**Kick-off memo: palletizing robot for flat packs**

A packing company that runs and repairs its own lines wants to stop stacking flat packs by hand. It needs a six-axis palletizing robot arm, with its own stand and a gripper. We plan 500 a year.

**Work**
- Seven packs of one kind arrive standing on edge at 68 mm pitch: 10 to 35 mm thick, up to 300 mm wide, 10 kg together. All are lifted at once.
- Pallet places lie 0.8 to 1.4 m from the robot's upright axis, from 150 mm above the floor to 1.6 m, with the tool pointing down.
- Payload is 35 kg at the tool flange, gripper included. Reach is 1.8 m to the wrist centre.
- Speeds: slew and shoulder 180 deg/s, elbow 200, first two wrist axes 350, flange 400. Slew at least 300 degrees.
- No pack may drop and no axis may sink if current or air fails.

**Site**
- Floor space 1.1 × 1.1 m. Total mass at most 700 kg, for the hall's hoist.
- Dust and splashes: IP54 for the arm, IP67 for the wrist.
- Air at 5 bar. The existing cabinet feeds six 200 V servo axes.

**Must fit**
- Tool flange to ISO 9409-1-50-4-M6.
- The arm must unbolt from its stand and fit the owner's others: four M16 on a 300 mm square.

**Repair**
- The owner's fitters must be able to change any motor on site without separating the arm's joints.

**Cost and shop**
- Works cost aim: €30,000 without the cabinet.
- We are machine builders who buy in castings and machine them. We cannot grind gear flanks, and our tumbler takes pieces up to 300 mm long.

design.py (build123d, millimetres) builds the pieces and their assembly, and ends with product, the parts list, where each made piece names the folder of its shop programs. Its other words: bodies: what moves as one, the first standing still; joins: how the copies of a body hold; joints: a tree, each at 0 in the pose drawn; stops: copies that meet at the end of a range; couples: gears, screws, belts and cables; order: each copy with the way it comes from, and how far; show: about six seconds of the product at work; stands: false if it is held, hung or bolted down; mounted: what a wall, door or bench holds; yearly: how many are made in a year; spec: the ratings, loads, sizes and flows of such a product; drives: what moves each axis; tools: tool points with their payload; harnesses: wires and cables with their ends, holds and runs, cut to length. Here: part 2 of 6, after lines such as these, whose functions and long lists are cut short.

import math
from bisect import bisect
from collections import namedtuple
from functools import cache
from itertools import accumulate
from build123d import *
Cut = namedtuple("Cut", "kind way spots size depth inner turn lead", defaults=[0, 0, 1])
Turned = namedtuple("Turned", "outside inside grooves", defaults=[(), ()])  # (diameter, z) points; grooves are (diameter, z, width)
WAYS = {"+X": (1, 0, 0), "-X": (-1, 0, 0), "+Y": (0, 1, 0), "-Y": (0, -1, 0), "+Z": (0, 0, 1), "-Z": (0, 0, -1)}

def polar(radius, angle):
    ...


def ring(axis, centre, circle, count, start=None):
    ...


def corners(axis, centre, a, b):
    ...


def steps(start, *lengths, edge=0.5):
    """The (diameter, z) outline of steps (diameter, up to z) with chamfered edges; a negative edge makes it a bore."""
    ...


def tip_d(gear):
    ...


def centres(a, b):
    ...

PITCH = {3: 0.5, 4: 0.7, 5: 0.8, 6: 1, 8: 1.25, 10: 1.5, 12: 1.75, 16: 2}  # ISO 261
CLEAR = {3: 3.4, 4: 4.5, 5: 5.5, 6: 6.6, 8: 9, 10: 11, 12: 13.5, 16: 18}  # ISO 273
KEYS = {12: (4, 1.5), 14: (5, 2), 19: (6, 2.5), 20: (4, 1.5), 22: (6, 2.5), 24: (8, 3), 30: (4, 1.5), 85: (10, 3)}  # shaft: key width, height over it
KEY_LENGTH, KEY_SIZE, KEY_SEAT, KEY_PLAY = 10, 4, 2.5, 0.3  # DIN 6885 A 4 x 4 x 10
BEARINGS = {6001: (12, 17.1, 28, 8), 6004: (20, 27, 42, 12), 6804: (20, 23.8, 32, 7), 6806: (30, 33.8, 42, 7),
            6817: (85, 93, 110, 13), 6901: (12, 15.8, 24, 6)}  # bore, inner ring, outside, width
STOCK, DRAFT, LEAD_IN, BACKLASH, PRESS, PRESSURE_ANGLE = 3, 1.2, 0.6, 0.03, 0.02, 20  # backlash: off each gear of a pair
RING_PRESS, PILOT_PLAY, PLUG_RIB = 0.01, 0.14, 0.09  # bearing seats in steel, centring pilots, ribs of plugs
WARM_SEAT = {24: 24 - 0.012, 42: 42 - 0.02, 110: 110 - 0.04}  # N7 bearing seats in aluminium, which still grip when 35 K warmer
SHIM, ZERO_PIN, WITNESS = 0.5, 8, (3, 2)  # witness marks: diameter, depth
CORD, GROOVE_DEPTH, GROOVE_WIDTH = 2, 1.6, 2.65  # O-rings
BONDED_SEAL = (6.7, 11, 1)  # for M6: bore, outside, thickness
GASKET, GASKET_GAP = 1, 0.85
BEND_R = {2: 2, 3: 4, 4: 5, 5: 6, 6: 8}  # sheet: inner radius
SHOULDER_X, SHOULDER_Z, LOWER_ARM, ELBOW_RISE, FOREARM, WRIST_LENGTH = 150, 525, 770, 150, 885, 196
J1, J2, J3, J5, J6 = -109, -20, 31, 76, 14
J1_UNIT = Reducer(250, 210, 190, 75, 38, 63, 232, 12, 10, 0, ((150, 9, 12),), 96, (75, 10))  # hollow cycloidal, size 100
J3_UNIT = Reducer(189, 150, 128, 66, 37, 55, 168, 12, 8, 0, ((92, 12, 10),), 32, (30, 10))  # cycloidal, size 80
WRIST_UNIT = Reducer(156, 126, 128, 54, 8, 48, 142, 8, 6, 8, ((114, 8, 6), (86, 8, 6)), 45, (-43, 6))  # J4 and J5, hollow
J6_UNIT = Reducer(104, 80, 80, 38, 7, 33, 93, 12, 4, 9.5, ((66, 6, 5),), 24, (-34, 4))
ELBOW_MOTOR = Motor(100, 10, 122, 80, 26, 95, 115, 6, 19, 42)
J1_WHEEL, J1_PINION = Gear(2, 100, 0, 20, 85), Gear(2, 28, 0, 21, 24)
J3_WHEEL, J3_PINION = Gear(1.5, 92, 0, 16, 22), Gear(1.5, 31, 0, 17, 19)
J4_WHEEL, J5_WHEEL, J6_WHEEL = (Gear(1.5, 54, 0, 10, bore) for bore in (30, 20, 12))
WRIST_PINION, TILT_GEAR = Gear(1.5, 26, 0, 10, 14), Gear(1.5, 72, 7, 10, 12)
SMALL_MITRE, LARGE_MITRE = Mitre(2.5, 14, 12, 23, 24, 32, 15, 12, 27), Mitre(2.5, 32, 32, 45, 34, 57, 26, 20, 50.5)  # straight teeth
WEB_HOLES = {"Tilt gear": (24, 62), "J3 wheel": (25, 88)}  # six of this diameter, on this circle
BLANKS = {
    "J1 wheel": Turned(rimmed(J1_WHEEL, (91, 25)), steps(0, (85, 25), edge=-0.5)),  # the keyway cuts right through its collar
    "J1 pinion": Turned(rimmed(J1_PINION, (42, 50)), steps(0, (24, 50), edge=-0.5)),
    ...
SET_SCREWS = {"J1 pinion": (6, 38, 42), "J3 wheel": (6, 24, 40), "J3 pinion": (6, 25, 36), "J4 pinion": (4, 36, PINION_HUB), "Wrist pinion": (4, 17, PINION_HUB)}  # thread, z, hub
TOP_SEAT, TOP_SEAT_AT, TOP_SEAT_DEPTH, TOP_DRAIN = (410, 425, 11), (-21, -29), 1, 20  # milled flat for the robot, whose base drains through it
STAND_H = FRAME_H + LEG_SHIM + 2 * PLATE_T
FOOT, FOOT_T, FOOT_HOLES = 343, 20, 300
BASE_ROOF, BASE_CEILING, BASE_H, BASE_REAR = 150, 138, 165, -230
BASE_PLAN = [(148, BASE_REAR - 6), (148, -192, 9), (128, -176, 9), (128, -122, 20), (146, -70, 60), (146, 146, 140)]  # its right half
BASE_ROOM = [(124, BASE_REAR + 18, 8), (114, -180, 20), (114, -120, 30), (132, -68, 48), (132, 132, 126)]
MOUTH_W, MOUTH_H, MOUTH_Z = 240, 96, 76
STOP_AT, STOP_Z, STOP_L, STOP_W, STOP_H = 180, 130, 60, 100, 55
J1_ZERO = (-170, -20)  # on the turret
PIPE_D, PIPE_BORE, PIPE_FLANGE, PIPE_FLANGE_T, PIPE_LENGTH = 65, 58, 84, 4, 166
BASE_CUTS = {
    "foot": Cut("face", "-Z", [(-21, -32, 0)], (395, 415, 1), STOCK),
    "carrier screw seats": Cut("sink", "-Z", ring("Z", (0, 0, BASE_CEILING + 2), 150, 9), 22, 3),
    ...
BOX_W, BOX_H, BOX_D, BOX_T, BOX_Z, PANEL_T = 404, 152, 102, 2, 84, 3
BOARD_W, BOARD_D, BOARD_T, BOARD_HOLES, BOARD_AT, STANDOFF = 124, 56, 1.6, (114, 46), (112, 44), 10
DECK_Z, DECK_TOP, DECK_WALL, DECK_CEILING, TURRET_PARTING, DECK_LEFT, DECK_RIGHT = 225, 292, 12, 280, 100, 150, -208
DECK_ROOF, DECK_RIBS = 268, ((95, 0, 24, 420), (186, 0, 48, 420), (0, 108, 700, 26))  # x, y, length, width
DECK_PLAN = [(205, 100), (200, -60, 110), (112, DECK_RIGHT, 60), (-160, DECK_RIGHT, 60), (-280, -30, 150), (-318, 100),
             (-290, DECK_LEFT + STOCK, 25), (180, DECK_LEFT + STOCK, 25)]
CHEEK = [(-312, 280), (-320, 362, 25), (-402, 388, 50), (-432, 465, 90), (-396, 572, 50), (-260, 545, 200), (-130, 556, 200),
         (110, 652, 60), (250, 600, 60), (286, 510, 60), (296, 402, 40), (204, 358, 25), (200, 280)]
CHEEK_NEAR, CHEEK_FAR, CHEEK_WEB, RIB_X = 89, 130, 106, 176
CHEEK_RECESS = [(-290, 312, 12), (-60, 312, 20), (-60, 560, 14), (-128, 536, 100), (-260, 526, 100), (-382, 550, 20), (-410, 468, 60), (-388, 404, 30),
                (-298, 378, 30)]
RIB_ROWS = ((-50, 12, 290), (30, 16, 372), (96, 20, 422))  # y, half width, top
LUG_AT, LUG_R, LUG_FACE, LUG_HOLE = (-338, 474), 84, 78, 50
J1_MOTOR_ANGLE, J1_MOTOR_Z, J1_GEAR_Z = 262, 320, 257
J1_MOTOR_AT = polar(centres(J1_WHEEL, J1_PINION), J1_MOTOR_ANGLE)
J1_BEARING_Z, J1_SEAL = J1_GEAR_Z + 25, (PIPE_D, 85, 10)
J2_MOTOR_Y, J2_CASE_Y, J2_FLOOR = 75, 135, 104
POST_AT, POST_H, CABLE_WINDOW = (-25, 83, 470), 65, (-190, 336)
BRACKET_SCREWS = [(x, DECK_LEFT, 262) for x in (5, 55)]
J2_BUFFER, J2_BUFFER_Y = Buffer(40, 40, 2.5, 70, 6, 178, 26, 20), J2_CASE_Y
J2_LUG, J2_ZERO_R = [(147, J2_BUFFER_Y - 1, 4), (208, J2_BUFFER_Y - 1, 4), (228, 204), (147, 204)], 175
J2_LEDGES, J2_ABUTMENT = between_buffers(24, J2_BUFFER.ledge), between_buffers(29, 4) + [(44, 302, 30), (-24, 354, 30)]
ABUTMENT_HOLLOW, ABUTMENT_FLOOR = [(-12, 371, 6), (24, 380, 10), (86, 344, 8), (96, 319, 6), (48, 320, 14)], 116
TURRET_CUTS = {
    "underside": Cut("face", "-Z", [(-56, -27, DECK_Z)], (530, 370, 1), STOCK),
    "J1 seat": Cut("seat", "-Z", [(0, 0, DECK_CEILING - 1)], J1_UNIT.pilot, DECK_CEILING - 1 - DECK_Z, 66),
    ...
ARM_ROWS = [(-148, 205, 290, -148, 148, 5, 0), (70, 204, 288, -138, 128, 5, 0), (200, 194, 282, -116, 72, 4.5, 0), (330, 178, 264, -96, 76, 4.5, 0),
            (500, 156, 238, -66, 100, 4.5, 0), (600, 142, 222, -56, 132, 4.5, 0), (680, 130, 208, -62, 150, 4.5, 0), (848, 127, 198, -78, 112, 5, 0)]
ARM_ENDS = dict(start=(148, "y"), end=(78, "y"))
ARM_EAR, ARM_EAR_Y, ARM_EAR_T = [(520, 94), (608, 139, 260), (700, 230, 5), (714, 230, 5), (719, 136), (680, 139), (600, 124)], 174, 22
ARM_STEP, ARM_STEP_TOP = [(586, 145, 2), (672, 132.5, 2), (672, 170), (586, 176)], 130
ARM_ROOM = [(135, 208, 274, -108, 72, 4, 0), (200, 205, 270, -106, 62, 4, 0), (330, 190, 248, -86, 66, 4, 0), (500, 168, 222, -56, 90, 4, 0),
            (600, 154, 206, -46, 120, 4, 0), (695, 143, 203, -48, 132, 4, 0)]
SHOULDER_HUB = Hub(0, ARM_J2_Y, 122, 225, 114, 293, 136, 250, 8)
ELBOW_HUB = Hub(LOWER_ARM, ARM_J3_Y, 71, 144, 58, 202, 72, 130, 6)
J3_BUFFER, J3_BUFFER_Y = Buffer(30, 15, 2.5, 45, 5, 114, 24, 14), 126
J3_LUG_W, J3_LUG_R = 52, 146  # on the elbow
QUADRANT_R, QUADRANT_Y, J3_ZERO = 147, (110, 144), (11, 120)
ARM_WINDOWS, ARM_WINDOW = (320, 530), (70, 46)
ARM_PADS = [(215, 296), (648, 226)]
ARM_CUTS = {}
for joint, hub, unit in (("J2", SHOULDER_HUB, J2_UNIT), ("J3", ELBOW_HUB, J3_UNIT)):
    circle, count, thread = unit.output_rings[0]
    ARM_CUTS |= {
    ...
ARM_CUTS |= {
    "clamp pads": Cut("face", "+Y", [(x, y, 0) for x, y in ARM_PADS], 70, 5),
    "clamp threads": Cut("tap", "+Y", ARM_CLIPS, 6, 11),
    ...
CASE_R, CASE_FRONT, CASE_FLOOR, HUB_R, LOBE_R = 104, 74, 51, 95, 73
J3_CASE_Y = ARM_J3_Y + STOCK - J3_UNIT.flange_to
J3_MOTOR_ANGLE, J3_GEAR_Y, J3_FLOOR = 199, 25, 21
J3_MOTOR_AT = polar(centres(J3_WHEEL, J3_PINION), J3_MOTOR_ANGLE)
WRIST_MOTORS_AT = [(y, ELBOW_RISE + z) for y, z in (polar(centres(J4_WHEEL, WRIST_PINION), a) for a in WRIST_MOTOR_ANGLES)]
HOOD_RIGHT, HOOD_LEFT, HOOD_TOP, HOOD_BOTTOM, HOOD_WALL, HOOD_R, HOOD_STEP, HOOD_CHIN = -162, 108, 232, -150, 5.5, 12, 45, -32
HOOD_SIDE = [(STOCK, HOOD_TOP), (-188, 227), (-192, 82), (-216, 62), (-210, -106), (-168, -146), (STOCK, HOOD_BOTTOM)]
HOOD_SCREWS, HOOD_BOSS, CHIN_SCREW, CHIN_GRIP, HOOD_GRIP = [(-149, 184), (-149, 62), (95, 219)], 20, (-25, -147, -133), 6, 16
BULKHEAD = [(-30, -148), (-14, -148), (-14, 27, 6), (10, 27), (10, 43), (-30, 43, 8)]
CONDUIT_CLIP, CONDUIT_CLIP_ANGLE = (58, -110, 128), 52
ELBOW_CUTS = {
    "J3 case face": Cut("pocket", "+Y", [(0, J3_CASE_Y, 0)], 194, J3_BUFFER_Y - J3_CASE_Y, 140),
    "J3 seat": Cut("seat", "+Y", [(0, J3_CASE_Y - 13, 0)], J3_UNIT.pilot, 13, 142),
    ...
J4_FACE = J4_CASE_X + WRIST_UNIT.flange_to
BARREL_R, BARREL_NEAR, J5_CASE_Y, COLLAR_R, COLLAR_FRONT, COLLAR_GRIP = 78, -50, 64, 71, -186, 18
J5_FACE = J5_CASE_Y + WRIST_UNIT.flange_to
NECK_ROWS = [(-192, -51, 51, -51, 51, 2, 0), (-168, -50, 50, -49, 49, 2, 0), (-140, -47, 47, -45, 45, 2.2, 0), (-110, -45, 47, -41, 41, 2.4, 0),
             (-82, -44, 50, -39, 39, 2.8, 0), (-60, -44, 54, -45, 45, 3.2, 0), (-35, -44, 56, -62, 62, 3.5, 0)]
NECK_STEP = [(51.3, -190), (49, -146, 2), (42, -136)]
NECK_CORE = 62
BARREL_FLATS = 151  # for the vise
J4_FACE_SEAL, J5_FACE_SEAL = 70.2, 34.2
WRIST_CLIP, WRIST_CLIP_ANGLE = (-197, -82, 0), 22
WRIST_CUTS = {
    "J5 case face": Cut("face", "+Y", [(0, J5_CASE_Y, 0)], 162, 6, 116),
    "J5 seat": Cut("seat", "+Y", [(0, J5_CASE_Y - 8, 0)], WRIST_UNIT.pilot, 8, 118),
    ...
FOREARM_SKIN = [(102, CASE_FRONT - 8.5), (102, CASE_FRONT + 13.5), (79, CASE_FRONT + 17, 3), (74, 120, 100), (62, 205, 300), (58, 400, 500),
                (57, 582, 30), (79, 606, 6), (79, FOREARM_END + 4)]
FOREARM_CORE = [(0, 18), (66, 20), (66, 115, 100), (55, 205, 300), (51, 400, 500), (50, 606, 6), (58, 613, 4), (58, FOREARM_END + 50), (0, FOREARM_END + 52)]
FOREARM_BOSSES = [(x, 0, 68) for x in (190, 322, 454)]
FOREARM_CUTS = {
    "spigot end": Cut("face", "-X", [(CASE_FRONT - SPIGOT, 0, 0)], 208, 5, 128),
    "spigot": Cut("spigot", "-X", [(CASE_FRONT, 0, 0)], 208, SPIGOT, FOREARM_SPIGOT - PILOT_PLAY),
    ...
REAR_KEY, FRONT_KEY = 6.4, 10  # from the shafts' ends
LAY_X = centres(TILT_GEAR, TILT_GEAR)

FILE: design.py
NOSE_R, MITRE_ROOM_R, J6_CASE_X = 27, 22, 146
J6_FACE = J6_CASE_X + J6_UNIT.flange_to
TILT_ROWS = [(100, -26, 124, -20, 20, 4, 0), (116, -40, 126, -34, 34, 3.2, 0), (128, -52, 128, -47, 47, 3.1, 0), (138, -56, 130, -53, 53, 3.1, 0), (156, -56, 130, -53, 53, 3.1, 0)]
SIDE_R, SIDE_IN, SIDE_FLOOR, SIDE_RIM, SIDE_ROOM, SIDE_COVER_T = 67, J5_FACE + 2, J5_FACE + 12, J5_FACE + 31, 115, 5
SIDE_SCREWS = [polar(62, a) for a in (120, 180, 240)] + [(LAY_X + x, z) for x, z in (polar(62, a) for a in (-60, 0, 60))] + [(LAY_X / 2, z) for z in (-54, 54)]
TILT_CLIP, SIDE_PLUGS = (LAY_X / 2, SIDE_RIM + GASKET_GAP + SIDE_COVER_T, 40), [(-88, 30), (88, 30)]
TILT_PLUGS = [(LAY_X, -31, 0), (133, -50, 0)]
KEEPERS = [(x, SIDE_FLOOR, z) for x in (0, LAY_X) for z in (-17.5, 17.5)]
# The J5 output screws stand in the grease, outside the face's O-ring: a bonded seal lies sunk under each head
J5_SCREW_SEAT = SIDE_FLOOR - BONDED_SEAL[2]
J5_SCREWS = ring("Y", (0, J5_SCREW_SEAT, 0), *WRIST_UNIT.output_rings[1][:2])
STAY_Y, STAY_D = 74, 12
CROSS_END = SIDE_FLOOR + 11.7
CROSS_SHAFT = Turned(steps(SMALL_MITRE.front, (12, SMALL_MITRE.end + 6), (14, SIDE_FLOOR - 8), (12, CROSS_END), edge=0.3))
CROSS_KEYS = (SMALL_MITRE.front + FRONT_KEY, SIDE_FLOOR + 5.4)
TILT_CUTS = {
    "cover face": Cut("face", "+Y", [(LAY_X / 2, SIDE_RIM, 0)], (250, 140, 1), 5),
    "gear room": Cut("pocket", "+Y", [(x, SIDE_FLOOR, 0) for x in (0, LAY_X)], SIDE_ROOM, SIDE_RIM - SIDE_FLOOR),
    "cross shaft way": Cut("sink", "+Y", [(0, J5_FACE - 9, 0)], 23, 21),
    "bearing seats": Cut("seat", "+Y", [(x, SIDE_FLOOR - 8, 0) for x in (0, LAY_X)], 28, 8),
    "lay shaft way": Cut("sink", "+Y", [(LAY_X, SMALL_MITRE.end + 8, 0)], 25, SIDE_FLOOR - SMALL_MITRE.end - 16),
    "lay shaft bore": Cut("ream", "+Y", [(LAY_X, SMALL_MITRE.end + 8, 0)], WARM_SEAT[24], 10),
    "clamp thread": Cut("tap", "+Y", [(TILT_CLIP[0], SIDE_RIM, TILT_CLIP[2])], 6, 13),
    "bonded seal seats": Cut("sink", "+Y", J5_SCREWS, BONDED_SEAL[1] + 0.5, BONDED_SEAL[2]),
    "J5 holes": Cut("drill", "+Y", J5_SCREWS, CLEAR[6], 13),
    "keeper threads": Cut("tap", "+Y", KEEPERS, 4, 6.2, 7.4),
    "cover threads": Cut("tap", "+Y", [(x, SIDE_RIM, z) for x, z in SIDE_SCREWS], 4, 10),
    "J5 face": Cut("pocket", "-Y", [(0, J5_FACE - STOCK, 0)], 144, 5),
    "J5 seat": Cut("seat", "-Y", [(0, J5_FACE, 0)], WRIST_UNIT.output_d, STOCK),
    "O-ring seat": Cut("pocket", "-Y", [(0, J5_FACE + GROOVE_DEPTH, 0)], J5_FACE_SEAL + 1, GROOVE_DEPTH),
    "port seats": Cut("sink", "-Y", TILT_PLUGS, 12, 12),
    "grease inlet": Cut("tap", "-Y", TILT_PLUGS[:1], 6, 11, 13),
    "grease outlet": Cut("tap", "-Y", TILT_PLUGS[1:], 6, 8, 29),
    "J5 dowel": Cut("ream", "-Y", [(WRIST_UNIT.dowel[0], J5_FACE, 0)], WRIST_UNIT.dowel[1], WRIST_UNIT.dowel[1]),
    "J5 and J6 witness marks": Cut("drill", "+Z", [(0, J5_FACE + 2, SIDE_R + 2), (J6_CASE_X - 5, 0, 52.5)], *WITNESS),
    "J6 case face": Cut("pocket", "+X", [(J6_CASE_X, 14, 0)], (168, 130, 11), 6),
    "J6 seat": Cut("seat", "+X", [(J6_CASE_X - 6, 0, 0)], J6_UNIT.pilot, 6, 40),
    "J6 case threads": Cut("tap", "+X", ring("X", (J6_CASE_X, 0, 0), J6_UNIT.circle, J6_UNIT.count), J6_UNIT.screw, 9.7, 11),
    "stay thread": Cut("tap", "+X", [(J6_CASE_X, STAY_Y, 0)], 6, 19, 21),
}
FLANGE_D, FLANGE_T, FLANGE_GRIP = 88, WRIST_LENGTH - J6_FACE, 5.5
# Tools centre in the recess or on the step (diameter, height), which the screw seats notch; the screws' heads lie below its foot
TOOL_CIRCLE, TOOL_RECESS, TOOL_STEP = 50, 31.5, (63, 6)  # ISO 9409-1-50-4-M6
FLANGE = Turned(steps(0, TOOL_STEP, (FLANGE_D, FLANGE_T + STOCK)), steps(0, (TOOL_RECESS, FLANGE_T), (J6_UNIT.output_d, FLANGE_T + STOCK), edge=-0.5))
FLANGE_CUTS = {
    "screw seats": Cut("sink", "-Z", ring("Z", (0, 0, FLANGE_T - FLANGE_GRIP), 66, 6), 9.5, FLANGE_T - FLANGE_GRIP),
    "screw holes": Cut("drill", "-Z", ring("Z", (0, 0, FLANGE_T - FLANGE_GRIP), 66, 6), CLEAR[5], FLANGE_GRIP + 0.5),
    "tool threads": Cut("tap", "-Z", ring("Z", (0, 0, 0), TOOL_CIRCLE, 4), 6, FLANGE_T + 2, FLANGE_T + 2),
    "tool dowel": Cut("ream", "-Z", [(TOOL_CIRCLE / 2, 0, 0)], 6, 6),
    "J6 dowel": Cut("ream", "+Z", [(J6_UNIT.dowel[0], 0, FLANGE_T)], J6_UNIT.dowel[1], J6_UNIT.dowel[1]),
    "J6 witness mark": Cut("drill", "+X", [(FLANGE_D / 2, 0, FLANGE_T / 2)], *WITNESS),
}

# ---------------------------------------------------------------- gripper; x along the comb, z up from the tool flange
UNION_D, UNION_H, UNION_RING, UNION_LUG = 104, 42, (-24, -2), (-12, -4)
GRIP_T, HEAD_X, HEAD_W, CHEEK_H, CHEEK_W, CHEEK_X, CHEEK_SCREWS = 12, (-126, 144), 150, 72, 150, (-110, 136), 120
HEAD_Z, UNION_GRIP, UNION_THREADS = -UNION_H - GRIP_T, 12, corners("Z", (0, 0, -UNION_H), 36, 82)
HEAD_THREADS = (28, 92)
SHELF_Z = HEAD_Z - CHEEK_H - GRIP_T
CYLINDER_Z = HEAD_Z - CHEEK_H / 2
CYLINDER, CYLINDER_LENGTH, CYLINDER_BORE, CYLINDER_HOLES, CYLINDER_NOSE, ROD_D, STROKE = 65, 146, 50, 46.5, 40, 20, 40  # ISO 15552, 50 x 40
ROD_SHOULDER, ROD_THREAD, ROD_WASHER, CYLINDER_SPACER = 37, 32, 3, 16  # ISO 15552: WH and A
# A floating coupling: the nut clamps the flanged bush to the rod, and the yoke slides between flange and washer, on a PTFE-faced ring that passes on 80 N at most
ROD_BUSH_D, ROD_FLANGE, ROD_FLOAT, ROD_END_PLAY, SLIDE_RING = 21, (56, 4), 1.5, 0.5, (22, 38, 1.5)
ROD_CUP = (38, 9)  # the flange is a knob, in which the nut lies sunk
PISTON, PORT_THREAD, PORT_DEPTH, CHECK_TOP, PILOT_X, PILOT_REACH = (-103, -83), 13.2, 7, 68, 41, 15  # ports G1/4
SWITCH_REACH, SWITCH_TRIP = 5, 1  # a reed switch sees the piston so far either way, and is set to trip so far before its end of the stroke
PILLAR_D, PILLAR_H, PILLAR_X, PILLAR_Y = 28, 72, (-10, 58), 56
PILLARS = [(x, s * PILLAR_Y) for x in PILLAR_X for s in (-1, 1)]
BEAM_W, BEAM_H, BEAM_SCREWS = 30, 20, (-202, -134, -66, 126, 192)  # two beams carry the grip's moment from the guide blocks to the pillars
PILLAR = Turned(steps(0, (PILLAR_D, PILLAR_H), edge=1))
COMB_W, COMB_D, COMB_T = 510, 356, 6
COMB_Z = SHELF_Z - PILLAR_H - BEAM_H - COMB_T
FINGERS, FINGER_PITCH, FINGER_T, FINGER_H, FINGER_FLANGE, FINGER_GAP, FINGER_HOLE = 8, 68, 4, 113, 26, 4, 17
FINGER_X = [-248 + k * FINGER_PITCH for k in range(FINGERS)]
FINGER_SCREWS, FINGER_NOTCH, FINGER_CORNER = (-164, -36, 36, 164), (70, 24), 14
CLINCH = {4: (5.4, 7.9, 2), 6: (8.7, 11, 4)}  # self-clinching nuts: hole, diameter, height
BAR_Y, BAR_T, BAR_H, BAR_Z, BAR_LENGTH = 192, 10, 25, -32, 528  # BAR_Z: under the comb plate
# Each tab passes under the yokes' legs, and rises behind the bar to two M6 in steel nuts: with the whole cylinder on one finger they bear 650 N each, and hold 1,300
JAW_T, JAW_HOLES, JAW_TOP, JAW_TAB, JAW_TAB_W, JAW_GRIP = 5, (20, 48), -9, (-84, -48, -20), 56.5, 4
JAW_LIP = 20  # stiffens the top edge, so that one finger alone bears the whole cylinder
PAD, PAD_T, PAD_Z = (300, 20, 3), 12, -65  # closed-cell, 40 kPa at a quarter of its thickness
YOKE_X, YOKE_T, YOKE_LEG = 136, 15, 12
ROD_BUSH_L = YOKE_T + SLIDE_RING[2] + ROD_END_PLAY + ROD_FLANGE[1]
ROD_BUSH = Turned(steps(0, (ROD_BUSH_D, ROD_BUSH_L - ROD_FLANGE[1]), (ROD_FLANGE[0], ROD_BUSH_L + ROD_CUP[1]), edge=0.3),
                  steps(0, (16.2, ROD_BUSH_L), (ROD_CUP[0], ROD_BUSH_L + ROD_CUP[1]), edge=-0.3))
SPINE_Z, SPINE_H, SPINE_SCREWS = 12, (84, 18), [(-1, 22), (-1, 86), (1, 21)]  # heights at both yokes; screws: end, z
GUIDE_D, GUIDE_Y, GUIDE_Z, GUIDE_X, BUSH_D = 16, 110, 28, (-202, 192), 22  # GUIDE_Z: over the comb plate's underside
YOKE_OPEN_HOLE = BUSH_D + 1  # the bushes fill their seats
BLOCK_T, BLOCK_W, BLOCK_H, BLOCK_HOLES = 20, 44, 38, 30
VALVE_X, VALVE_Y, VALVE_W, VALVE_LENGTH, VALVE_PLATE_T = 88, -165, 56, 125, 6
VALVE_SCREWS, VALVE_PLATE_SCREWS = [(VALVE_X + s, VALVE_Y - 22) for s in (-16, 16)], [(VALVE_X + s, -65) for s in (-16, 16)]
COIL_PLUG_Y, COIL_CLIP = -60, (VALVE_X + 13, -130)  # the coils' lead stays under the valve plate, below all that stands still as J6 turns
CLIP_T, CLIP_W, CLIP_REACH, BASE_BUNDLE, ARM_BUNDLE, CONDUIT, COIL_LEAD = 1.5, 14, 10, 25, 20, 19, 5

# ---------------------------------------------------------------- where the links stand
BASE = Pos(0, 0, STAND_H - TOP_SEAT_DEPTH)
BOX = BASE * Pos(0, BASE_REAR - GASKET_GAP, BOX_Z) * Rot(90, 0, 0)
PANEL = BOX * Pos(0, 0, BOX_D + PANEL_T)
BOARD = BOX * Pos(BOARD_AT[0], STANDOFF - BOX_H / 2, BOARD_AT[1]) * Rot(-90, 0, 0)
TURRET = BASE * Rot(0, 0, 90 + J1)
ARM = TURRET * Pos(SHOULDER_X, 0, SHOULDER_Z) * Rot(0, J2 - 90, 0)
ELBOW = ARM * Pos(LOWER_ARM, 0, 0) * Rot(0, 90 + J3, 0)
TUBE = ELBOW * Pos(0, 0, ELBOW_RISE)
WRIST = TUBE * Pos(FOREARM, 0, 0)
TILT = WRIST * Rot(0, J5, 0)
HAND = TILT * Pos(WRIST_LENGTH, 0, 0) * Rot(0, -90, 0) * Rot(0, 0, J6)
COMB = HAND * Pos(0, 0, COMB_Z)


# ---------------------------------------------------------------- lofted bodies
def section(x, y0, y1, z0, z1, n, mid, slope, side):
    """The outline across X at x: y0 to y1 wide at height mid, z0 to z1 high. n: 2 an ellipse, 3 full, 6 nearly square; (above, below) if they differ. Both halves lean in from mid by slope, the draft."""
    y, half, edges = (y0 + y1) / 2, (y1 - y0) / 2, []
    for high, power in zip((z1 - mid, z0 - mid), n if isinstance(n, tuple) else (n, n)):
        if abs(high) < 1e-6:
            edges.append(Edge.make_line((x, y1, mid), (x, y0, mid)))
            continue
        lean = min(slope * abs(high), 0.6 * half)
        turns = [k * math.pi / 400 for k in range(401)]
        rise = [abs(math.sin(t)) ** (2 / power) if 0 < k < 400 else 0 for k, t in enumerate(turns)]
        fine = [Vector(x, y + (half - lean * r) * math.copysign(abs(math.cos(t)) ** (2 / power), math.cos(t)), mid + high * r) for t, r in zip(turns, rise)]
        run = [0, *accumulate((b - a).length for a, b in zip(fine, fine[1:]))]
        spots = [(bisect(run, s := run[-1] * k / 12) - 1, s) for k in range(1, 12)]
        points = [fine[0], *(fine[i] + (fine[i + 1] - fine[i]) * ((s - run[i]) / (run[i + 1] - run[i])) for i, s in spots), fine[-1]]
        ways = [Vector(0, -lean, way * high).normalized() * (run[-1] / 12) for way in (1, -1)]
        edges.append(Edge.make_spline(points, ways, parameters=list(range(13)), scale=False))
    return Wire([edges[side < 0], Edge.make_line((x, y0, mid), (x, y1, mid))] if side else edges)


def rounded(s, depth, how):
    """Rows that close the end s over depth: a "dome", a barrel about "y" or "z" (which narrows at its tip, for draft), or "flat" with an edge of that radius."""
    x, y0, y1, z0, z1, n, mid = s
    y, out = (y0 + y1) / 2, []
    for f in (0.12, 0.2, 0.3, 0.4, 0.5, 0.6, 0.7, 0.8, 0.87, 0.93, 0.97, 0.99, 1):
        fy, fz = {"dome": (f, f), "y": (1, f), "z": (f, 1 - (1 - f) ** 4 * 1.3), "flat": (1, 1)}[how]
        edge = abs(depth) * (1 - f) * (how == "flat")
        out.append((x + depth * (1 - math.sqrt(1 - f * f)), y + (y0 - y) * fy + edge, y + (y1 - y) * fy - edge, mid + (z0 - mid) * fz + edge, mid + (z1 - mid) * fz - edge, n, mid))
    return out


def even(rows):
    """Rows at even steps, on curves that pass through the given ones and never overshoot them: a loft through uneven sections bulges."""
    flat = [(*r[:5], *(r[5] if isinstance(r[5], tuple) else (r[5], r[5])), r[6]) for r in rows]
    steps = [math.hypot(b[0] - a[0], max(abs(v - u) for u, v in zip(a[1:5], b[1:5]))) for a, b in zip(flat, flat[1:])]
    rates = [[(v - u) / h for u, v in zip(a, b)] for a, b, h in zip(flat, flat[1:], steps)]
    slopes = [rates[0], *([2 * p * q / (p + q) if p * q > 0 else 0 for p, q in zip(a, b)] for a, b in zip(rates, rates[1:])), rates[-1]]
    out, count = [], min(max(round(sum(steps) / 15), 20), 40)
    for i in range(count):
        s, k = i * sum(steps) / (count - 1), 0
        while k < len(steps) - 1 and s > steps[k]:
            s, k = s - steps[k], k + 1
        t, h = s / steps[k], steps[k]
        r = [(1 + 2 * t) * (1 - t) ** 2 * a + t * (1 - t) ** 2 * h * p + t * t * (3 - 2 * t) * b + t * t * (t - 1) * h * q for a, b, p, q in zip(flat[k], flat[k + 1], slopes[k], slopes[k + 1])]
        out.append((*r[:5], (r[5], r[6]), r[7]))
    return out


def laid(rows, wall, start, end, past):
    rows = [(*r[:5], r[5] if len(r) > 5 else 2.5, r[6] if len(r) > 6 else (r[3] + r[4]) / 2) for r in rows]
    if wall:
        slope = lambda k, i: (rows[min(k + 1, len(rows) - 1)][i] - rows[max(k - 1, 0)][i]) / (rows[min(k + 1, len(rows) - 1)][0] - rows[max(k - 1, 0)][0])
        rows = [(r[0], *(r[i] + wall * math.hypot(1, slope(k, i)) * (1 if i % 2 else -1) for i in range(1, 5)), *r[5:]) for k, r in enumerate(rows)]
    for way, how in ((1, start), (-1, end)):
        first, rest = (rows[0], rows[1:]) if way > 0 else (rows[-1], rows[-2::-1])
        first = (first[0] + way * (wall if how else -past * bool(wall)), *first[1:])
        rows = ((rounded(first, way * max(how[0] - wall, 1), how[1]) if how else [first]) + rest)[::way]
    return even(rows)


def body(rows, wall=0.0, start=None, end=None, side=0, past=1.0, draft=1.5, at=Plane.XY):
    """A smooth solid along X through rows (x, y0, y1, z0, z1, n, mid); n and mid may be left off; mid = z0 (a flat bottom) is for solid bodies with square or dome ends only.
    start, end: (depth, "dome", "y", "z" or "flat") closes that end inside the first or last x, round or with an edge radius, and the next row lies further in than depth; None cuts it square and leaves it open.
    With wall: the room inside, which runs past an open end. side: 1 or -1 gives only what lies above or below mid; a room then reaches 1 past it, so that a half shell is the one less the other. at: where X, Y and Z lie."""
    rows = [(*r[:6], r[6] - side * bool(wall)) for r in laid(rows, wall, start, end, past)]
    near = [(rows[max(k - 1, 0)], rows[min(k + 1, len(rows) - 1)]) for k in range(len(rows))]
    steep = [min(math.hypot(1, max(abs(b[1] - a[1]), abs(b[2] - a[2])) / (b[0] - a[0])), 4) for a, b in near]
    return Solid.make_loft([at * section(*r, math.tan(math.radians(draft)) * s, side) for r, s in zip(rows, steep)])


# ---------------------------------------------------------------- features that many pieces share
def facing(way, origin=(0, 0, 0)):
    """The plane through origin that looks that way."""
    return Plane(origin, x_dir=(0, 1, 0) if way[1] == "X" else (1, 0, 0), z_dir=WAYS[way])


def outline(points, plane=Plane.XY, inset=0):
    """A closed outline through (x, y) or (x, y, corner radius)."""
    with BuildSketch(plane) as sketch:
        with BuildLine():
            Polyline(*[p[:2] for p in points], close=True)
        make_face()
        for x, y, radius in (p for p in points if len(p) > 2):
            fillet(sketch.vertices().sort_by_distance((x, y, 0))[0], radius)
        if inset:
            offset(amount=-inset, kind=Kind.INTERSECTION)
    return sketch.sketch


def patch(size, plane=Plane.XY):
    """A circle of that diameter, or a rectangle (width, height, corner radius)."""
    with BuildSketch(plane) as sketch:
        if not isinstance(size, tuple):
            Circle(size / 2)
        elif size[2] == min(size[:2]) / 2:
            SlotOverall(max(size[:2]), min(size[:2]), rotation=0 if size[0] > size[1] else 90)
        else:
            RectangleRounded(*size)
    return sketch.sketch


def spin(points, axis="Z", centre=(0, 0, 0), mode=Mode.ADD):
    """Revolves (radius, along) points about an axis through centre."""
    along, across = Vector(WAYS["+" + axis]), Vector((0, 1, 0) if axis == "X" else (1, 0, 0))
    revolve(outline(points, Plane(centre, x_dir=across, z_dir=across.cross(along))), Axis(centre, along), mode=mode)


def rod(d, start, end, axis="Z", centre=(0, 0, 0), mode=Mode.ADD):
    extrude(patch(d, facing("+" + axis, centre).offset(start)), end - start, dir=WAYS["+" + axis], mode=mode)


def bore(d, start, end, axis="Z", centre=(0, 0, 0)):
    rod(d, start, end, axis, centre, Mode.SUBTRACT)


def holes(size, start, end, axis, spots):
    extrude([patch(size, facing("+" + axis, spot).offset(start)).face() for spot in spots], end - start, dir=WAYS["+" + axis], mode=Mode.SUBTRACT)


def drafted(sketch, *ends, parting=0, mode=Mode.ADD, draft=DRAFT):
    """Draws an outline on the parting plane y = parting out to each end, with draft."""
    for end in ends:
        face = sketch.face() if (sketch.face().normal_at().Y > 0) == (end > parting) else -sketch.face()
        extrude(face, abs(end - parting), taper=draft, mode=mode)


def barrel(points, axis, centre=(0, 0, 0), pull="+Z"):
    """A revolved body that lies in the parting plane; both its ends fall away from the parting."""
    along, start, end, r = Vector(WAYS["+" + axis]), points[0][1], points[-1][1], max(p[0] for p in points) + 1
    fall = r * math.tan(math.radians(DRAFT))
    with BuildPart() as piece:
        spin([(0, start), *points, (0, end)], axis, centre)
        extrude(outline([(start + 0.1, 0), (start + 0.1 + fall, -r), (end - 0.1 - fall, -r), (end - 0.1, 0), (end - 0.1 - fall, r), (start + 0.1 + fall, r)],
                        Plane(centre, x_dir=along, z_dir=along.cross(Vector(WAYS[pull])))), r, both=True, mode=Mode.INTERSECT)
    return piece.part


def turn(shape):
    """Revolves a turned outline about z, and cuts its grooves."""
    inside = shape.inside or [(0, shape.outside[0][1]), (0, shape.outside[-1][1])]
    spin([(d / 2, z) for d, z in [*shape.outside, *inside[::-1]]])
    for d, z, width in shape.grooves:
        groove(d, z, width)


def groove(d, z, width=GROOVE_WIDTH):
    spin([(d / 2, z), (d / 2 + 2, z), (d / 2 + 2, z + width), (d / 2, z + width)], mode=Mode.SUBTRACT)


def tap_drill(thread):
    return round(thread - PITCH[thread] + 0.001, 1)


def drilled_depth(cut):
    return {"tap": cut.inner or cut.depth + 3 * PITCH.get(cut.size, 0), "ream": cut.depth + 1}.get(cut.kind, cut.depth)


def cutter(cut):
    """What one such feature takes away, about the origin, open toward +z."""
    with BuildPart() as tool:
        r = 0 if isinstance(cut.size, tuple) else cut.size / 2
        if cut.kind in ("drill", "tap", "ream"):
            pilot, deep = {"tap": tap_drill(cut.size) / 2 if cut.kind == "tap" else 0, "ream": r - 0.125}.get(cut.kind, r), drilled_depth(cut)
            spin([(0, 0), (pilot, 0), (pilot, -deep), (0, -deep - 0.6 * pilot)])
            rod(cut.size, -cut.depth, 0)
        elif cut.kind in ("seat", "trench"):
            boss, lead = cut.inner / 2 * (cut.kind == "trench"), cut.lead * LEAD_IN
            spin([(boss, 0), (r, 0), (r, cut.depth - lead), (r + lead, cut.depth), (boss, cut.depth)])
        elif cut.kind == "chamfer":
            spin([(0, -LEAD_IN), (r, -LEAD_IN), (r + 2 * LEAD_IN, LEAD_IN), (0, LEAD_IN)])
        elif cut.kind == "spigot":
            spin([(cut.inner / 2, 0), (r, 0), (r, cut.depth), (cut.inner / 2 - LEAD_IN, cut.depth), (cut.inner / 2, cut.depth - LEAD_IN)])
        elif cut.kind == "back":
            spin([(cut.inner / 2, 0), (r, 0), (r, -cut.depth), (cut.inner / 2, -cut.depth)])
        else:
            rod(cut.size, 0, cut.depth)
    return tool.part


def machine(cuts):
    tools = {name: cutter(cut) for name, cut in cuts.items()}
    if cuts:
        add([facing(cut.way, spot).location * Rot(0, 0, cut.turn) * tools[name] for name, cut in cuts.items() for spot in cut.spots], mode=Mode.SUBTRACT)


def keyway(shaft, start, end):
    width, over = KEYS[shaft]
    with Locations((0, 0, start)):
        Box(shaft / 2 + over + KEY_PLAY, width + 0.02, end - start, align=(Align.MIN, Align.CENTER, Align.MIN), mode=Mode.SUBTRACT)


def fitted_key(shaft, start, end):
    """The key that a bought unit's shaft comes with."""
    width, over = KEYS[shaft]
    rod((width, end - start, width / 2), shaft / 2 - 1.5, shaft / 2 + over, "X", (0, 0, (start + end) / 2))


def key_seats(shaft, places):
    return {"key seats": Cut("pocket", "+X", [(shaft / 2 - KEY_SEAT, 0, z) for z in places], (KEY_SIZE, KEY_LENGTH, KEY_SIZE / 2), KEY_SEAT)}


def bent_section(points, thickness, plane):
    """A strip along its middle line, bent at the corners."""
    with BuildSketch(plane) as sketch:
        with BuildLine():
            FilletPolyline(*points, radius=BEND_R[thickness] + thickness / 2)
        trace(line_width=thickness)
    return sketch.sketch


# ---------------------------------------------------------------- castings: outer body with its stock, cored rooms, machined piece
def mirrored(half, z):
    return outline(half + [(-p[0], *p[1:]) for p in half[::-1]], Plane.XY.offset(z))


@cache
def base_body():
    with BuildPart() as base:
        extrude(mirrored(BASE_PLAN, -STOCK), BASE_ROOF + STOCK, taper=DRAFT)
        fillet(base.edges().group_by(Axis.Z)[-1], 4)
        extrude(patch((FOOT, FOOT, 22), Plane.XY.offset(-STOCK)), FOOT_T + 2 * STOCK, taper=2)
        spin([(0, BASE_ROOF - 5), (122, BASE_ROOF - 5), (110, BASE_H + STOCK), (0, BASE_H + STOCK)])
        extrude(patch((88, STOP_W + 10, 12), Plane((8 - STOP_AT, 0, -STOCK))), STOP_Z + 2 * STOCK, taper=DRAFT)
    return base.part


@cache
def base_room():
    with BuildPart() as room:
        extrude(mirrored(BASE_ROOM, 14), BASE_CEILING - 14)
        fillet(room.edges().group_by(Axis.Z)[-1], 5)
        rod(250, -STOCK, 20)
        rod((MOUTH_W, MOUTH_H, 16), BASE_REAR - 10, -200, "Y", (0, 0, MOUTH_Z))
        rod(PIPE_BORE + 4, BASE_CEILING - 5, BASE_H + STOCK)
        rod((80, STOP_W - 20, 10), 14, STOP_Z - 36, "Z", (19 - STOP_AT, 0, 0))
    return room.part


def make_base():
    with BuildPart() as base:
        add(base_body())
        add(base_room(), mode=Mode.SUBTRACT)
        machine(BASE_CUTS)
    return base.part


def deck_wedge(bottom, top):
    """The turret seen from the front: its top falls away from the parting."""
    fall = 400 * math.tan(math.radians(DRAFT))
    return outline([(TURRET_PARTING + 400, bottom), (TURRET_PARTING + 400, top - fall), (TURRET_PARTING, top),
                    (TURRET_PARTING - 400, top - fall), (TURRET_PARTING - 400, bottom)], Plane.YZ)


@cache
def turret_body():
    parting, shoulder, lug = Plane.XZ.offset(-TURRET_PARTING), (SHOULDER_X, 0, SHOULDER_Z), (LUG_AT[0], 0, LUG_AT[1])
    with BuildPart() as deck:
        extrude(outline(DECK_PLAN[:6], Plane.XY.offset(DECK_Z)), 100, both=True)
        extrude(deck_wedge(DECK_Z - STOCK, DECK_TOP), 400, both=True, mode=Mode.INTERSECT)
        fillet([e for e in deck.edges() if e.center().Z > DECK_TOP - 10 and e.center().Y < TURRET_PARTING - 1], 10)
    with BuildPart() as ledge:
        extrude(outline(DECK_PLAN[5:] + DECK_PLAN[:1], Plane.XY.offset(DECK_Z)), 100, both=True)
        extrude(deck_wedge(DECK_Z - STOCK, DECK_TOP), 400, both=True, mode=Mode.INTERSECT)
    with BuildPart() as saddle:
        extrude(outline([(-146, -201, 14), (54, -201, 14), (64, TURRET_PARTING), (-156, TURRET_PARTING)], Plane.XY.offset(J1_MOTOR_Z)), 42, both=True)
        extrude(deck_wedge(DECK_Z, J1_MOTOR_Z + 9), 400, both=True, mode=Mode.INTERSECT)
    with BuildPart() as cheek:
        drafted(outline(CHEEK, parting), CHEEK_NEAR, CHEEK_FAR, parting=TURRET_PARTING)
        fillet(cheek.faces().sort_by(Axis.Y)[0].edges(), 8)
        drafted(outline(CHEEK_RECESS, Plane.XZ.offset(-CHEEK_FAR)), CHEEK_WEB, parting=CHEEK_FAR, mode=Mode.SUBTRACT, draft=5)
    with BuildPart() as turret:
        add([deck.part, ledge.part, saddle.part, cheek.part])
        for plan, top in ((J2_LEDGES, J2_BUFFER_Y + STOCK), (J2_ABUTMENT, J2_BUFFER_Y + J2_BUFFER.height + 2)):
            drafted(outline(plan, Plane.XZ.offset(2 - CHEEK_FAR)), top, parting=CHEEK_FAR - 2)
        drafted(outline(ABUTMENT_HOLLOW, Plane.XZ.offset(-top)), ABUTMENT_FLOOR, parting=top, mode=Mode.SUBTRACT, draft=3)
        spin([(0, J2_MOTOR_Y - STOCK), (108, J2_MOTOR_Y - STOCK), (114, 84, 4), (141, 84, 4), (143, TURRET_PARTING), (141, J2_CASE_Y + STOCK),
              (0, J2_CASE_Y + STOCK)], "Y", shoulder)
        spin([(0, J2_FLOOR), (113, J2_FLOOR, 5), (116, J2_CASE_Y + 4), (0, J2_CASE_Y + 4)], "Y", shoulder, Mode.SUBTRACT)
        spin([(0, LUG_FACE - 2), (46, LUG_FACE - 2, 40), (LUG_R - 8, CHEEK_NEAR + 3), (0, CHEEK_NEAR + 3)], "Y", lug)
        spin([(0, POST_AT[1] - STOCK), (13, POST_AT[1] - STOCK), (16, CHEEK_NEAR + 3), (0, CHEEK_NEAR + 3)], "Y", (POST_AT[0], 0, POST_AT[2]))
        loft([outline([(RIB_X - w, 280), (RIB_X + w, 280), (RIB_X + w, top, 6), (RIB_X - w, top, 6)], Plane.XZ.offset(-y))
              for y, w, top in RIB_ROWS], ruled=True)  # front rib
        loft([outline([(-290 + k, 280), (178 - k, 280), (178 - k, top), (-290 + k, top)], Plane.XZ.offset(-y))
              for y, k, top in ((44, 12, 289), (68, 6, 296), (82, 3, 310), (91, 0, 336))])  # blend from the deck into the cheek
        spin([(0, 40), (30, 40), (24, TURRET_PARTING), (27, CHEEK_FAR + 2), (0, CHEEK_FAR + 2)], "Y", (CABLE_WINDOW[0], 0, CABLE_WINDOW[1]), Mode.SUBTRACT)
    return turret.part


@cache
def turret_room():
    with BuildPart() as room:
        extrude(outline(DECK_PLAN, Plane.XY.offset(DECK_ROOF), DECK_WALL), 61, dir=(0, 0, -1))
        for x, y, length, width in DECK_RIBS:
            bore((length, width, 1), 0, DECK_TOP, "Z", (x, y, 0))
        bore(J1_UNIT.d + 6, 0, DECK_TOP)
        bore((104, 130, 10), 0, DECK_TOP, "Z", (-6, -160, 0))
        bore((76, 26, 13), 0, DECK_TOP, "Z", (J1_ZERO[0] + 25, J1_ZERO[1], 0))
        for x, y, _ in BRACKET_SCREWS:
            bore((18, 70, 1), 0, DECK_TOP, "Z", (x, y, 0))
        rod(J1_UNIT.pilot - 2 * STOCK, DECK_CEILING - 70, DECK_CEILING - 4)
        rod(PIPE_D + 7, DECK_Z, J1_MOTOR_Z + 2)
        rod(96, DECK_Z, J1_BEARING_Z + 13)
        rod(58, J1_GEAR_Z, J1_MOTOR_Z + 1, "Z", (*J1_MOTOR_AT, 0))
    return room.part


def make_turret():
    with BuildPart() as turret:
        add(turret_body())
        add(turret_room(), mode=Mode.SUBTRACT)
        machine(TURRET_CUTS)
    return turret.part

@cache
def arm_body():
    with BuildPart() as quadrant:
        add(barrel([(QUADRANT_R, y) for y in QUADRANT_Y], "Y", (LOWER_ARM, 0, 0)))
        extrude(outline([(LOWER_ARM + x, z) for x, z in ((-7, -5), (160, -5), (160, 160), (-4, 160), (-8, 0))], Plane.XZ), 200, both=True, mode=Mode.INTERSECT)
    with BuildPart() as ear:
        extrude(patch((LOWER_ARM, ARM_EAR_T, 8), Plane((LOWER_ARM, ARM_EAR_Y, 0))), 240, taper=DRAFT)
        extrude(outline(ARM_EAR, Plane.XZ), 200, both=True, mode=Mode.INTERSECT)
    with BuildPart() as arm:
        add(body(ARM_ROWS, **ARM_ENDS))
        for hub in (SHOULDER_HUB, ELBOW_HUB):
            add(barrel([(hub.seat_r, hub.face - 5), (hub.seat_r, hub.floor), (hub.rim_r, hub.floor + 20), (hub.rim_r, hub.rim + 5)], "Y", (hub.x, 0, 0)))
        for x, y in ARM_PADS:
            add(barrel([(38, y - 30), (31, y + 3)], "Y", (x, 0, 0)))
        extrude(outline(J2_LUG), J2_BUFFER.flank, both=True, taper=DRAFT)
        extrude(outline(ARM_STEP), ARM_STEP_TOP, taper=DRAFT)
        add([quadrant.part, ear.part])
    return arm.part


@cache
def arm_room():
    with BuildPart() as room:
        add(body(ARM_ROOM, start=(20, "flat"), end=(20, "flat")))
        for x in ARM_WINDOWS:
            rod((*ARM_WINDOW, ARM_WINDOW[1] / 2), 200, 320, "Y", (x, 0, 0))
        bore((130, 40, 12), 190, 300, "Y", (J2_ZERO_R - 15, 0, 0))  # a rib ties the lug to the hub and the far wall
    return room.part


@cache
def arm_wells():
    with BuildPart() as wells:
        for hub in (SHOULDER_HUB, ELBOW_HUB):
            spin([(0, hub.floor + 2), (hub.well_r, hub.floor + 2, 3), (hub.well_r, hub.rim + 50), (0, hub.rim + 53)], "Y", (hub.x, 0, 0))
    return wells.part


def make_lower_arm():
    with BuildPart() as arm:
        add(arm_body())
        add([arm_room(), arm_wells()], mode=Mode.SUBTRACT)
        machine(ARM_CUTS)
    return arm.part


def gear_case_outline():
    """The J3 gear case: the hub, the motor's lobe, and the tangents between them."""
    turn_in = math.degrees(math.acos((HUB_R - LOBE_R) / centres(J3_WHEEL, J3_PINION)))
    hub = [polar(HUB_R, J3_MOTOR_ANGLE + a) for a in (turn_in, 180, -turn_in)]
    lobe = [Vector(J3_MOTOR_AT) + polar(LOBE_R, J3_MOTOR_ANGLE + a) for a in (-turn_in, 0, turn_in)]
    with BuildSketch(Plane.XZ) as sketch:
        with BuildLine():
            ThreePointArc(*hub)
            Line(hub[2], lobe[0])
            ThreePointArc(*lobe)
            Line(lobe[2], hub[0])
        make_face()
    return sketch.sketch


@cache
def elbow_body():
    with BuildPart() as flange:
        drafted(outline([(-6, 36), (22, 36), (22, HOOD_TOP + 4), (-6, HOOD_TOP + 4)], Plane.XZ), HOOD_RIGHT, HOOD_LEFT)
        fillet([e for e in flange.edges().filter_by(Axis.X) if e.center().Z > ELBOW_RISE and abs(e.center().Y) > 1], HOOD_R)
    with BuildPart() as elbow:
        add(flange.part)
        add(barrel([(CASE_R - 6, 4), (CASE_R, 12), (CASE_R, CASE_FRONT + 5)], "X", (0, 0, ELBOW_RISE), "+Y"))
        drafted(gear_case_outline(), -STOCK, J3_CASE_Y + STOCK)
        drafted(outline(BULKHEAD, Plane.XZ), HOOD_RIGHT, J3_CASE_Y - 2)
        drafted(outline([(-J3_LUG_W / 2, -86), (-J3_LUG_W / 2, -J3_LUG_R, 8), (J3_LUG_W / 2, -J3_LUG_R, 14), (J3_LUG_W / 2, -86)], Plane.XZ), -STOCK, J3_BUFFER_Y)
        spin([(0, CONDUIT_CLIP[1] - STOCK), (10, CONDUIT_CLIP[1] - STOCK), (14, -92), (0, -92)], "Y", (CONDUIT_CLIP[0], 0, CONDUIT_CLIP[2]))
    return elbow.part


@cache
def elbow_rooms():
    with BuildPart() as rooms:
        rod(tip_d(J4_WHEEL) + 6.5, -20, CASE_FLOOR, "X", (0, 0, ELBOW_RISE))
        for (y, z), floor in zip(WRIST_MOTORS_AT, (CASE_FLOOR, 44, 44)):
            rod(tip_d(WRIST_PINION) + 6.5, -20, floor, "X", (0, y, z))
        spin([(0, J3_FLOOR), (J3_UNIT.pilot / 2 - 2.5, J3_FLOOR, 3), (J3_UNIT.pilot / 2 - 2.5, J3_CASE_Y + STOCK), (0, J3_CASE_Y + STOCK)], "Y")
        rod(ELBOW_MOTOR.pilot - 2 * STOCK, -STOCK, 41, "Y", (J3_MOTOR_AT[0], 0, J3_MOTOR_AT[1]))
    return rooms.part


def make_elbow_housing():
    with BuildPart() as elbow:
        add(elbow_body())
        add(elbow_rooms(), mode=Mode.SUBTRACT)
        machine(ELBOW_CUTS)
    return elbow.part


@cache
def hood_body(wall=0):
    """The hood's outside, or with a wall the room in it; open toward +x."""
    # A drained dust cover: unlike the connector box it has no seal to IP54
    fall = 250 * math.tan(math.radians(DRAFT))
    right, left = HOOD_RIGHT + wall, HOOD_LEFT - wall
    side = [(x + 2 * wall * (x > 0), z) for x, z in HOOD_SIDE]
    with BuildPart() as hood:
        extrude(outline(side, Plane.XZ, wall), 200, both=True)
        extrude(outline([(10, right), (10, left), (-240, left - fall), (-240, right + fall)]), 300, both=True, mode=Mode.INTERSECT)
        fillet([e for e in hood.edges() if e.center().X < 0], HOOD_R - wall)
    return hood.part


@cache
def hood_room():
    with BuildPart() as room:
        add(hood_body(HOOD_WALL))
        extrude(outline([(20, HOOD_STEP), (HOOD_CHIN, HOOD_STEP, 9), (HOOD_CHIN, -170), (20, -170)], Plane.XZ), 200, both=True)
        rod(J3_UNIT.d + 9, 60, 130, "Y")
        for x, y, z in [(0, *p) for p in HOOD_SCREWS] + [CHIN_SCREW]:
            spin([(0, x - 36), (HOOD_BOSS / 2, x - 26), (HOOD_BOSS / 2, x + STOCK), (0, x + STOCK)], "X", (0, y, z), Mode.SUBTRACT)
    return room.part


HOOD_CUTS = {
    "rim": Cut("face", "+X", [(0, -27, 138)], (280, 200, 1), STOCK),
    "chin boss": Cut("sink", "+X", [CHIN_SCREW], 24, STOCK),
    "threads": Cut("tap", "+X", [(0, y, z) for y, z in HOOD_SCREWS] + [CHIN_SCREW], 6, 16),
    "drain holes": Cut("drill", "-Y", [(x, HOOD_RIGHT, -43) for x in (-176, -99)], 8, 12),
}


def make_hood():
    with BuildPart() as hood:
        add(hood_body())
        add(hood_room(), mode=Mode.SUBTRACT)
        machine(HOOD_CUTS)
    return hood.part


@cache
def forearm_body():
    with BuildPart() as forearm:
        add(barrel(FOREARM_SKIN, "X"))
        for x, y, z in FOREARM_BOSSES:
            spin([(0, 50), (14, 50), (9, z + STOCK), (0, z + STOCK)], "Z", (x, y, 0))
    return forearm.part


@cache
def forearm_room():
    with BuildPart() as room:
        spin(FOREARM_CORE, "X")
    return room.part


def make_forearm():
    with BuildPart() as forearm:
        add(forearm_body())
        add(forearm_room(), mode=Mode.SUBTRACT)
        machine(FOREARM_CUTS)
    return forearm.part


@cache
def wrist_body():
    with BuildPart() as wrist:
        add(body(NECK_ROWS))
        spin([(0, NECK_STEP[0][1]), *NECK_STEP, (0, NECK_STEP[-1][1])], "X")
        add(barrel([(BARREL_R, BARREL_NEAR - 4), (BARREL_R, J5_CASE_Y + 4)], "Y"))
        rod((500, 500, 1), -BARREL_FLATS / 2, BARREL_FLATS / 2, mode=Mode.INTERSECT)
        add(barrel([(COLLAR_R, J4_FACE - 7), (COLLAR_R, COLLAR_FRONT + 3)], "X"))
        spin([(0, -66), (9, -66), (8, WRIST_CLIP[1] - 2), (0, WRIST_CLIP[1] - STOCK)], "Y", (WRIST_CLIP[0], 0, 0))
    return wrist.part


@cache
def wrist_room():
    r = WRIST_UNIT.pilot / 2 - STOCK
    with BuildPart() as room:
        spin([(0, BARREL_NEAR - 42), (r, BARREL_NEAR - 40), (r, BARREL_NEAR + 18), (r + 7, BARREL_NEAR + 26), (r + 7, J5_CASE_Y - 28), (r, J5_CASE_Y - 20),
              (r, J5_CASE_Y + 40), (0, J5_CASE_Y + 42)], "Y")
        spin([(0, J4_FACE - 46), (25, J4_FACE - 45), (25, J4_FACE + 24), (NECK_CORE / 2, J4_FACE + 32), (NECK_CORE / 2, -40), (0, -40)], "X")
    return room.part


def make_wrist_housing():
    with BuildPart() as wrist:
        add(wrist_body())
        add(wrist_room(), mode=Mode.SUBTRACT)
        machine(WRIST_CUTS)
    return wrist.part


def side_outline(plane):
    return patch((LAY_X + 2 * SIDE_R, 2 * SIDE_R, SIDE_R), plane)


@cache
def tilt_body():
    with BuildPart() as side:
        extrude(side_outline(facing("+Y", (LAY_X / 2, 0, 0))), 200)
        extrude(outline([(SIDE_IN - 2, 0), (SIDE_IN, -80), (SIDE_RIM + 2, -80), (SIDE_RIM + 4, 0), (SIDE_RIM + 2, 80), (SIDE_IN, 80)], Plane.YZ), 200,
                both=True, mode=Mode.INTERSECT)
    with BuildPart() as tilt:
        add(body(TILT_ROWS))
        extrude(outline([(J6_CASE_X + 4, 0), (J6_CASE_X + 2, -80), (200, -80), (200, 80), (J6_CASE_X + 2, 80)], Plane.XZ), 200, both=True, mode=Mode.SUBTRACT)
        spin([(0, -33), (NOSE_R, -32, 8), (NOSE_R, SIDE_FLOOR + 12), (0, SIDE_FLOOR + 12)], "Y", (LAY_X, 0, 0))
        add(side.part)
        add(barrel([(SIDE_R + 2, J5_FACE - 7), (SIDE_R + 2, SIDE_IN + 6)], "Y"))
    return tilt.part


@cache
def tilt_room():
    with BuildPart() as room:
        rod((100, 2 * MITRE_ROOM_R, MITRE_ROOM_R), -23, SMALL_MITRE.end + 1, "Y", (LAY_X - MITRE_ROOM_R + 50, 0, 0))
        spin([(0, J6_CASE_X - 3), (37, J6_CASE_X - 3), (37, 200), (0, 201)], "X")
    return room.part


def make_tilt_body():
    with BuildPart() as tilt:
        add(tilt_body())
        add(tilt_room(), mode=Mode.SUBTRACT)
        machine(TILT_CUTS)
    return tilt.part


# ---------------------------------------------------------------- gears and shafts
def involute(angle):
    return math.tan(angle) - angle


@cache
def toothed(gear):
    """The outline of the involute teeth; a tooth stands on +x."""
    pitch_r = gear.module * gear.teeth / 2
    base_r, root_r, tip_r = pitch_r * math.cos(math.radians(PRESSURE_ANGLE)), pitch_r - 1.25 * gear.module, tip_d(gear) / 2

    def half_tooth(r):
        return math.degrees(math.pi / 2 / gear.teeth - BACKLASH / 2 / pitch_r - involute(math.acos(min(base_r / r, 1))) + involute(math.radians(PRESSURE_ANGLE)))

    radii, pitch, edges = [root_r + (tip_r - root_r) * k / 5 for k in range(6)], 360 / gear.teeth, []
    for k in range(gear.teeth):
        rising, falling = ([polar(r, k * pitch + side * half_tooth(r)) for r in radii] for side in (-1, 1))
        edges += [Edge.make_spline([Vector(p) for p in rising]), Edge.make_three_point_arc(rising[-1], polar(tip_r, k * pitch), falling[-1]),
                  Edge.make_spline([Vector(p) for p in falling[::-1]]),
                  Edge.make_three_point_arc(falling[0], polar(root_r, (k + 0.5) * pitch), polar(root_r, (k + 1) * pitch - half_tooth(root_r)))]
    return Face(Wire(edges))


def set_screw_cut(thread, z, hub, shaft):
    """Opposite the keyway, through the hub's wall."""
    return {"set screw": Cut("tap", "-X", [(-hub / 2, 0, z)], thread, (hub - shaft) / 2 + 3, (hub - shaft) / 2 + 5)}


def gear_cuts(name, gear):
    cuts = set_screw_cut(*SET_SCREWS[name], gear.bore) if name in SET_SCREWS else {}
    if name in WEB_HOLES:
        d, circle = WEB_HOLES[name]
        cuts["web holes"] = Cut("drill", "+Z", ring("Z", (0, 0, gear.start + gear.width), circle, 6), d, gear.width + 0.5)
    return cuts


def spur_gear(name, gear):
    blank = BLANKS[name]
    start, end = blank.outside[0][1], blank.outside[-1][1]
    with BuildPart() as wheel:
        extrude(Pos(0, 0, gear.start) * toothed(gear), gear.width, dir=(0, 0, 1))
        spin([(0, start), *[(min(d, tip_d(gear) - 6 * gear.module) / 2, z) for d, z in blank.outside], (0, end)])
        spin([(0, start), *[(d / 2, z) for d, z in blank.inside], (0, end)], mode=Mode.SUBTRACT)
        keyway(gear.bore, start, end)
        machine(gear_cuts(name, gear))
    return wheel.part


def make_j1_wheel():
    return spur_gear("J1 wheel", J1_WHEEL)


def make_j1_pinion():
    return spur_gear("J1 pinion", J1_PINION)


def make_j3_wheel():
    return spur_gear("J3 wheel", J3_WHEEL)


def make_j3_pinion():
    return spur_gear("J3 pinion", J3_PINION)


def make_j4_wheel():
    return spur_gear("J4 wheel", J4_WHEEL)


def make_j5_wheel():
    return spur_gear("J5 wheel", J5_WHEEL)


def make_j6_wheel():
    return spur_gear("J6 wheel", J6_WHEEL)


def make_j4_pinion():
    return spur_gear("J4 pinion", WRIST_PINION)


def make_wrist_pinion():
    return spur_gear("Wrist pinion", WRIST_PINION)


def make_tilt_gear():
    return spur_gear("Tilt gear", TILT_GEAR)


def mitre_cones(gear):
    """The half angles of the root cone and the tip cone."""
    distance = gear.module * gear.teeth / math.sqrt(2)
    return math.pi / 4 - math.atan(1.25 * gear.module / distance), math.pi / 4 + math.atan(gear.module / distance)


def mitre_flank(gear, cone):
    """Where the spherical involute of a gap on +x meets the plane z = 1, at that cone angle."""
    base = math.asin(math.sin(math.pi / 4) * math.cos(math.radians(PRESSURE_ANGLE)))

    def unrolled(angle):
        roll = math.acos(min(math.cos(angle) / math.cos(base), 1))
        return roll / math.sin(base) - math.atan(math.tan(roll) / math.sin(base))

    half_gap = math.pi / 2 / gear.teeth + BACKLASH / (gear.module * gear.teeth) + unrolled(cone) - unrolled(math.pi / 4)
    return Vector(math.tan(cone) * math.cos(half_gap), math.tan(cone) * math.sin(half_gap), 1)


def mitre_blank(gear):
    """The apex is the origin, and the gear lies toward +z."""
    d, slope = gear.module * gear.teeth, math.tan(mitre_cones(gear)[1])
    crown = d / (1 + slope)
    back = [(2 * (d - gear.back), gear.back)] if 2 * (d - gear.back) > gear.hub else []
    outside = [(2 * slope * gear.front, gear.front), (2 * slope * crown, crown), *back, (gear.hub, gear.back), (gear.hub, gear.end - 1.3),
               (gear.hub - 0.6, gear.end - 1), (gear.collar, gear.end - 1), (gear.collar, gear.end - SHIM)]
    seat = [(BEARINGS[6901][2] - RING_PRESS, gear.front + BEARINGS[6901][3])] if gear.bore > BEARINGS[6901][0] else []
    return Turned(outside, steps(gear.front, *seat, (gear.bore, gear.end - SHIM), edge=-0.3))
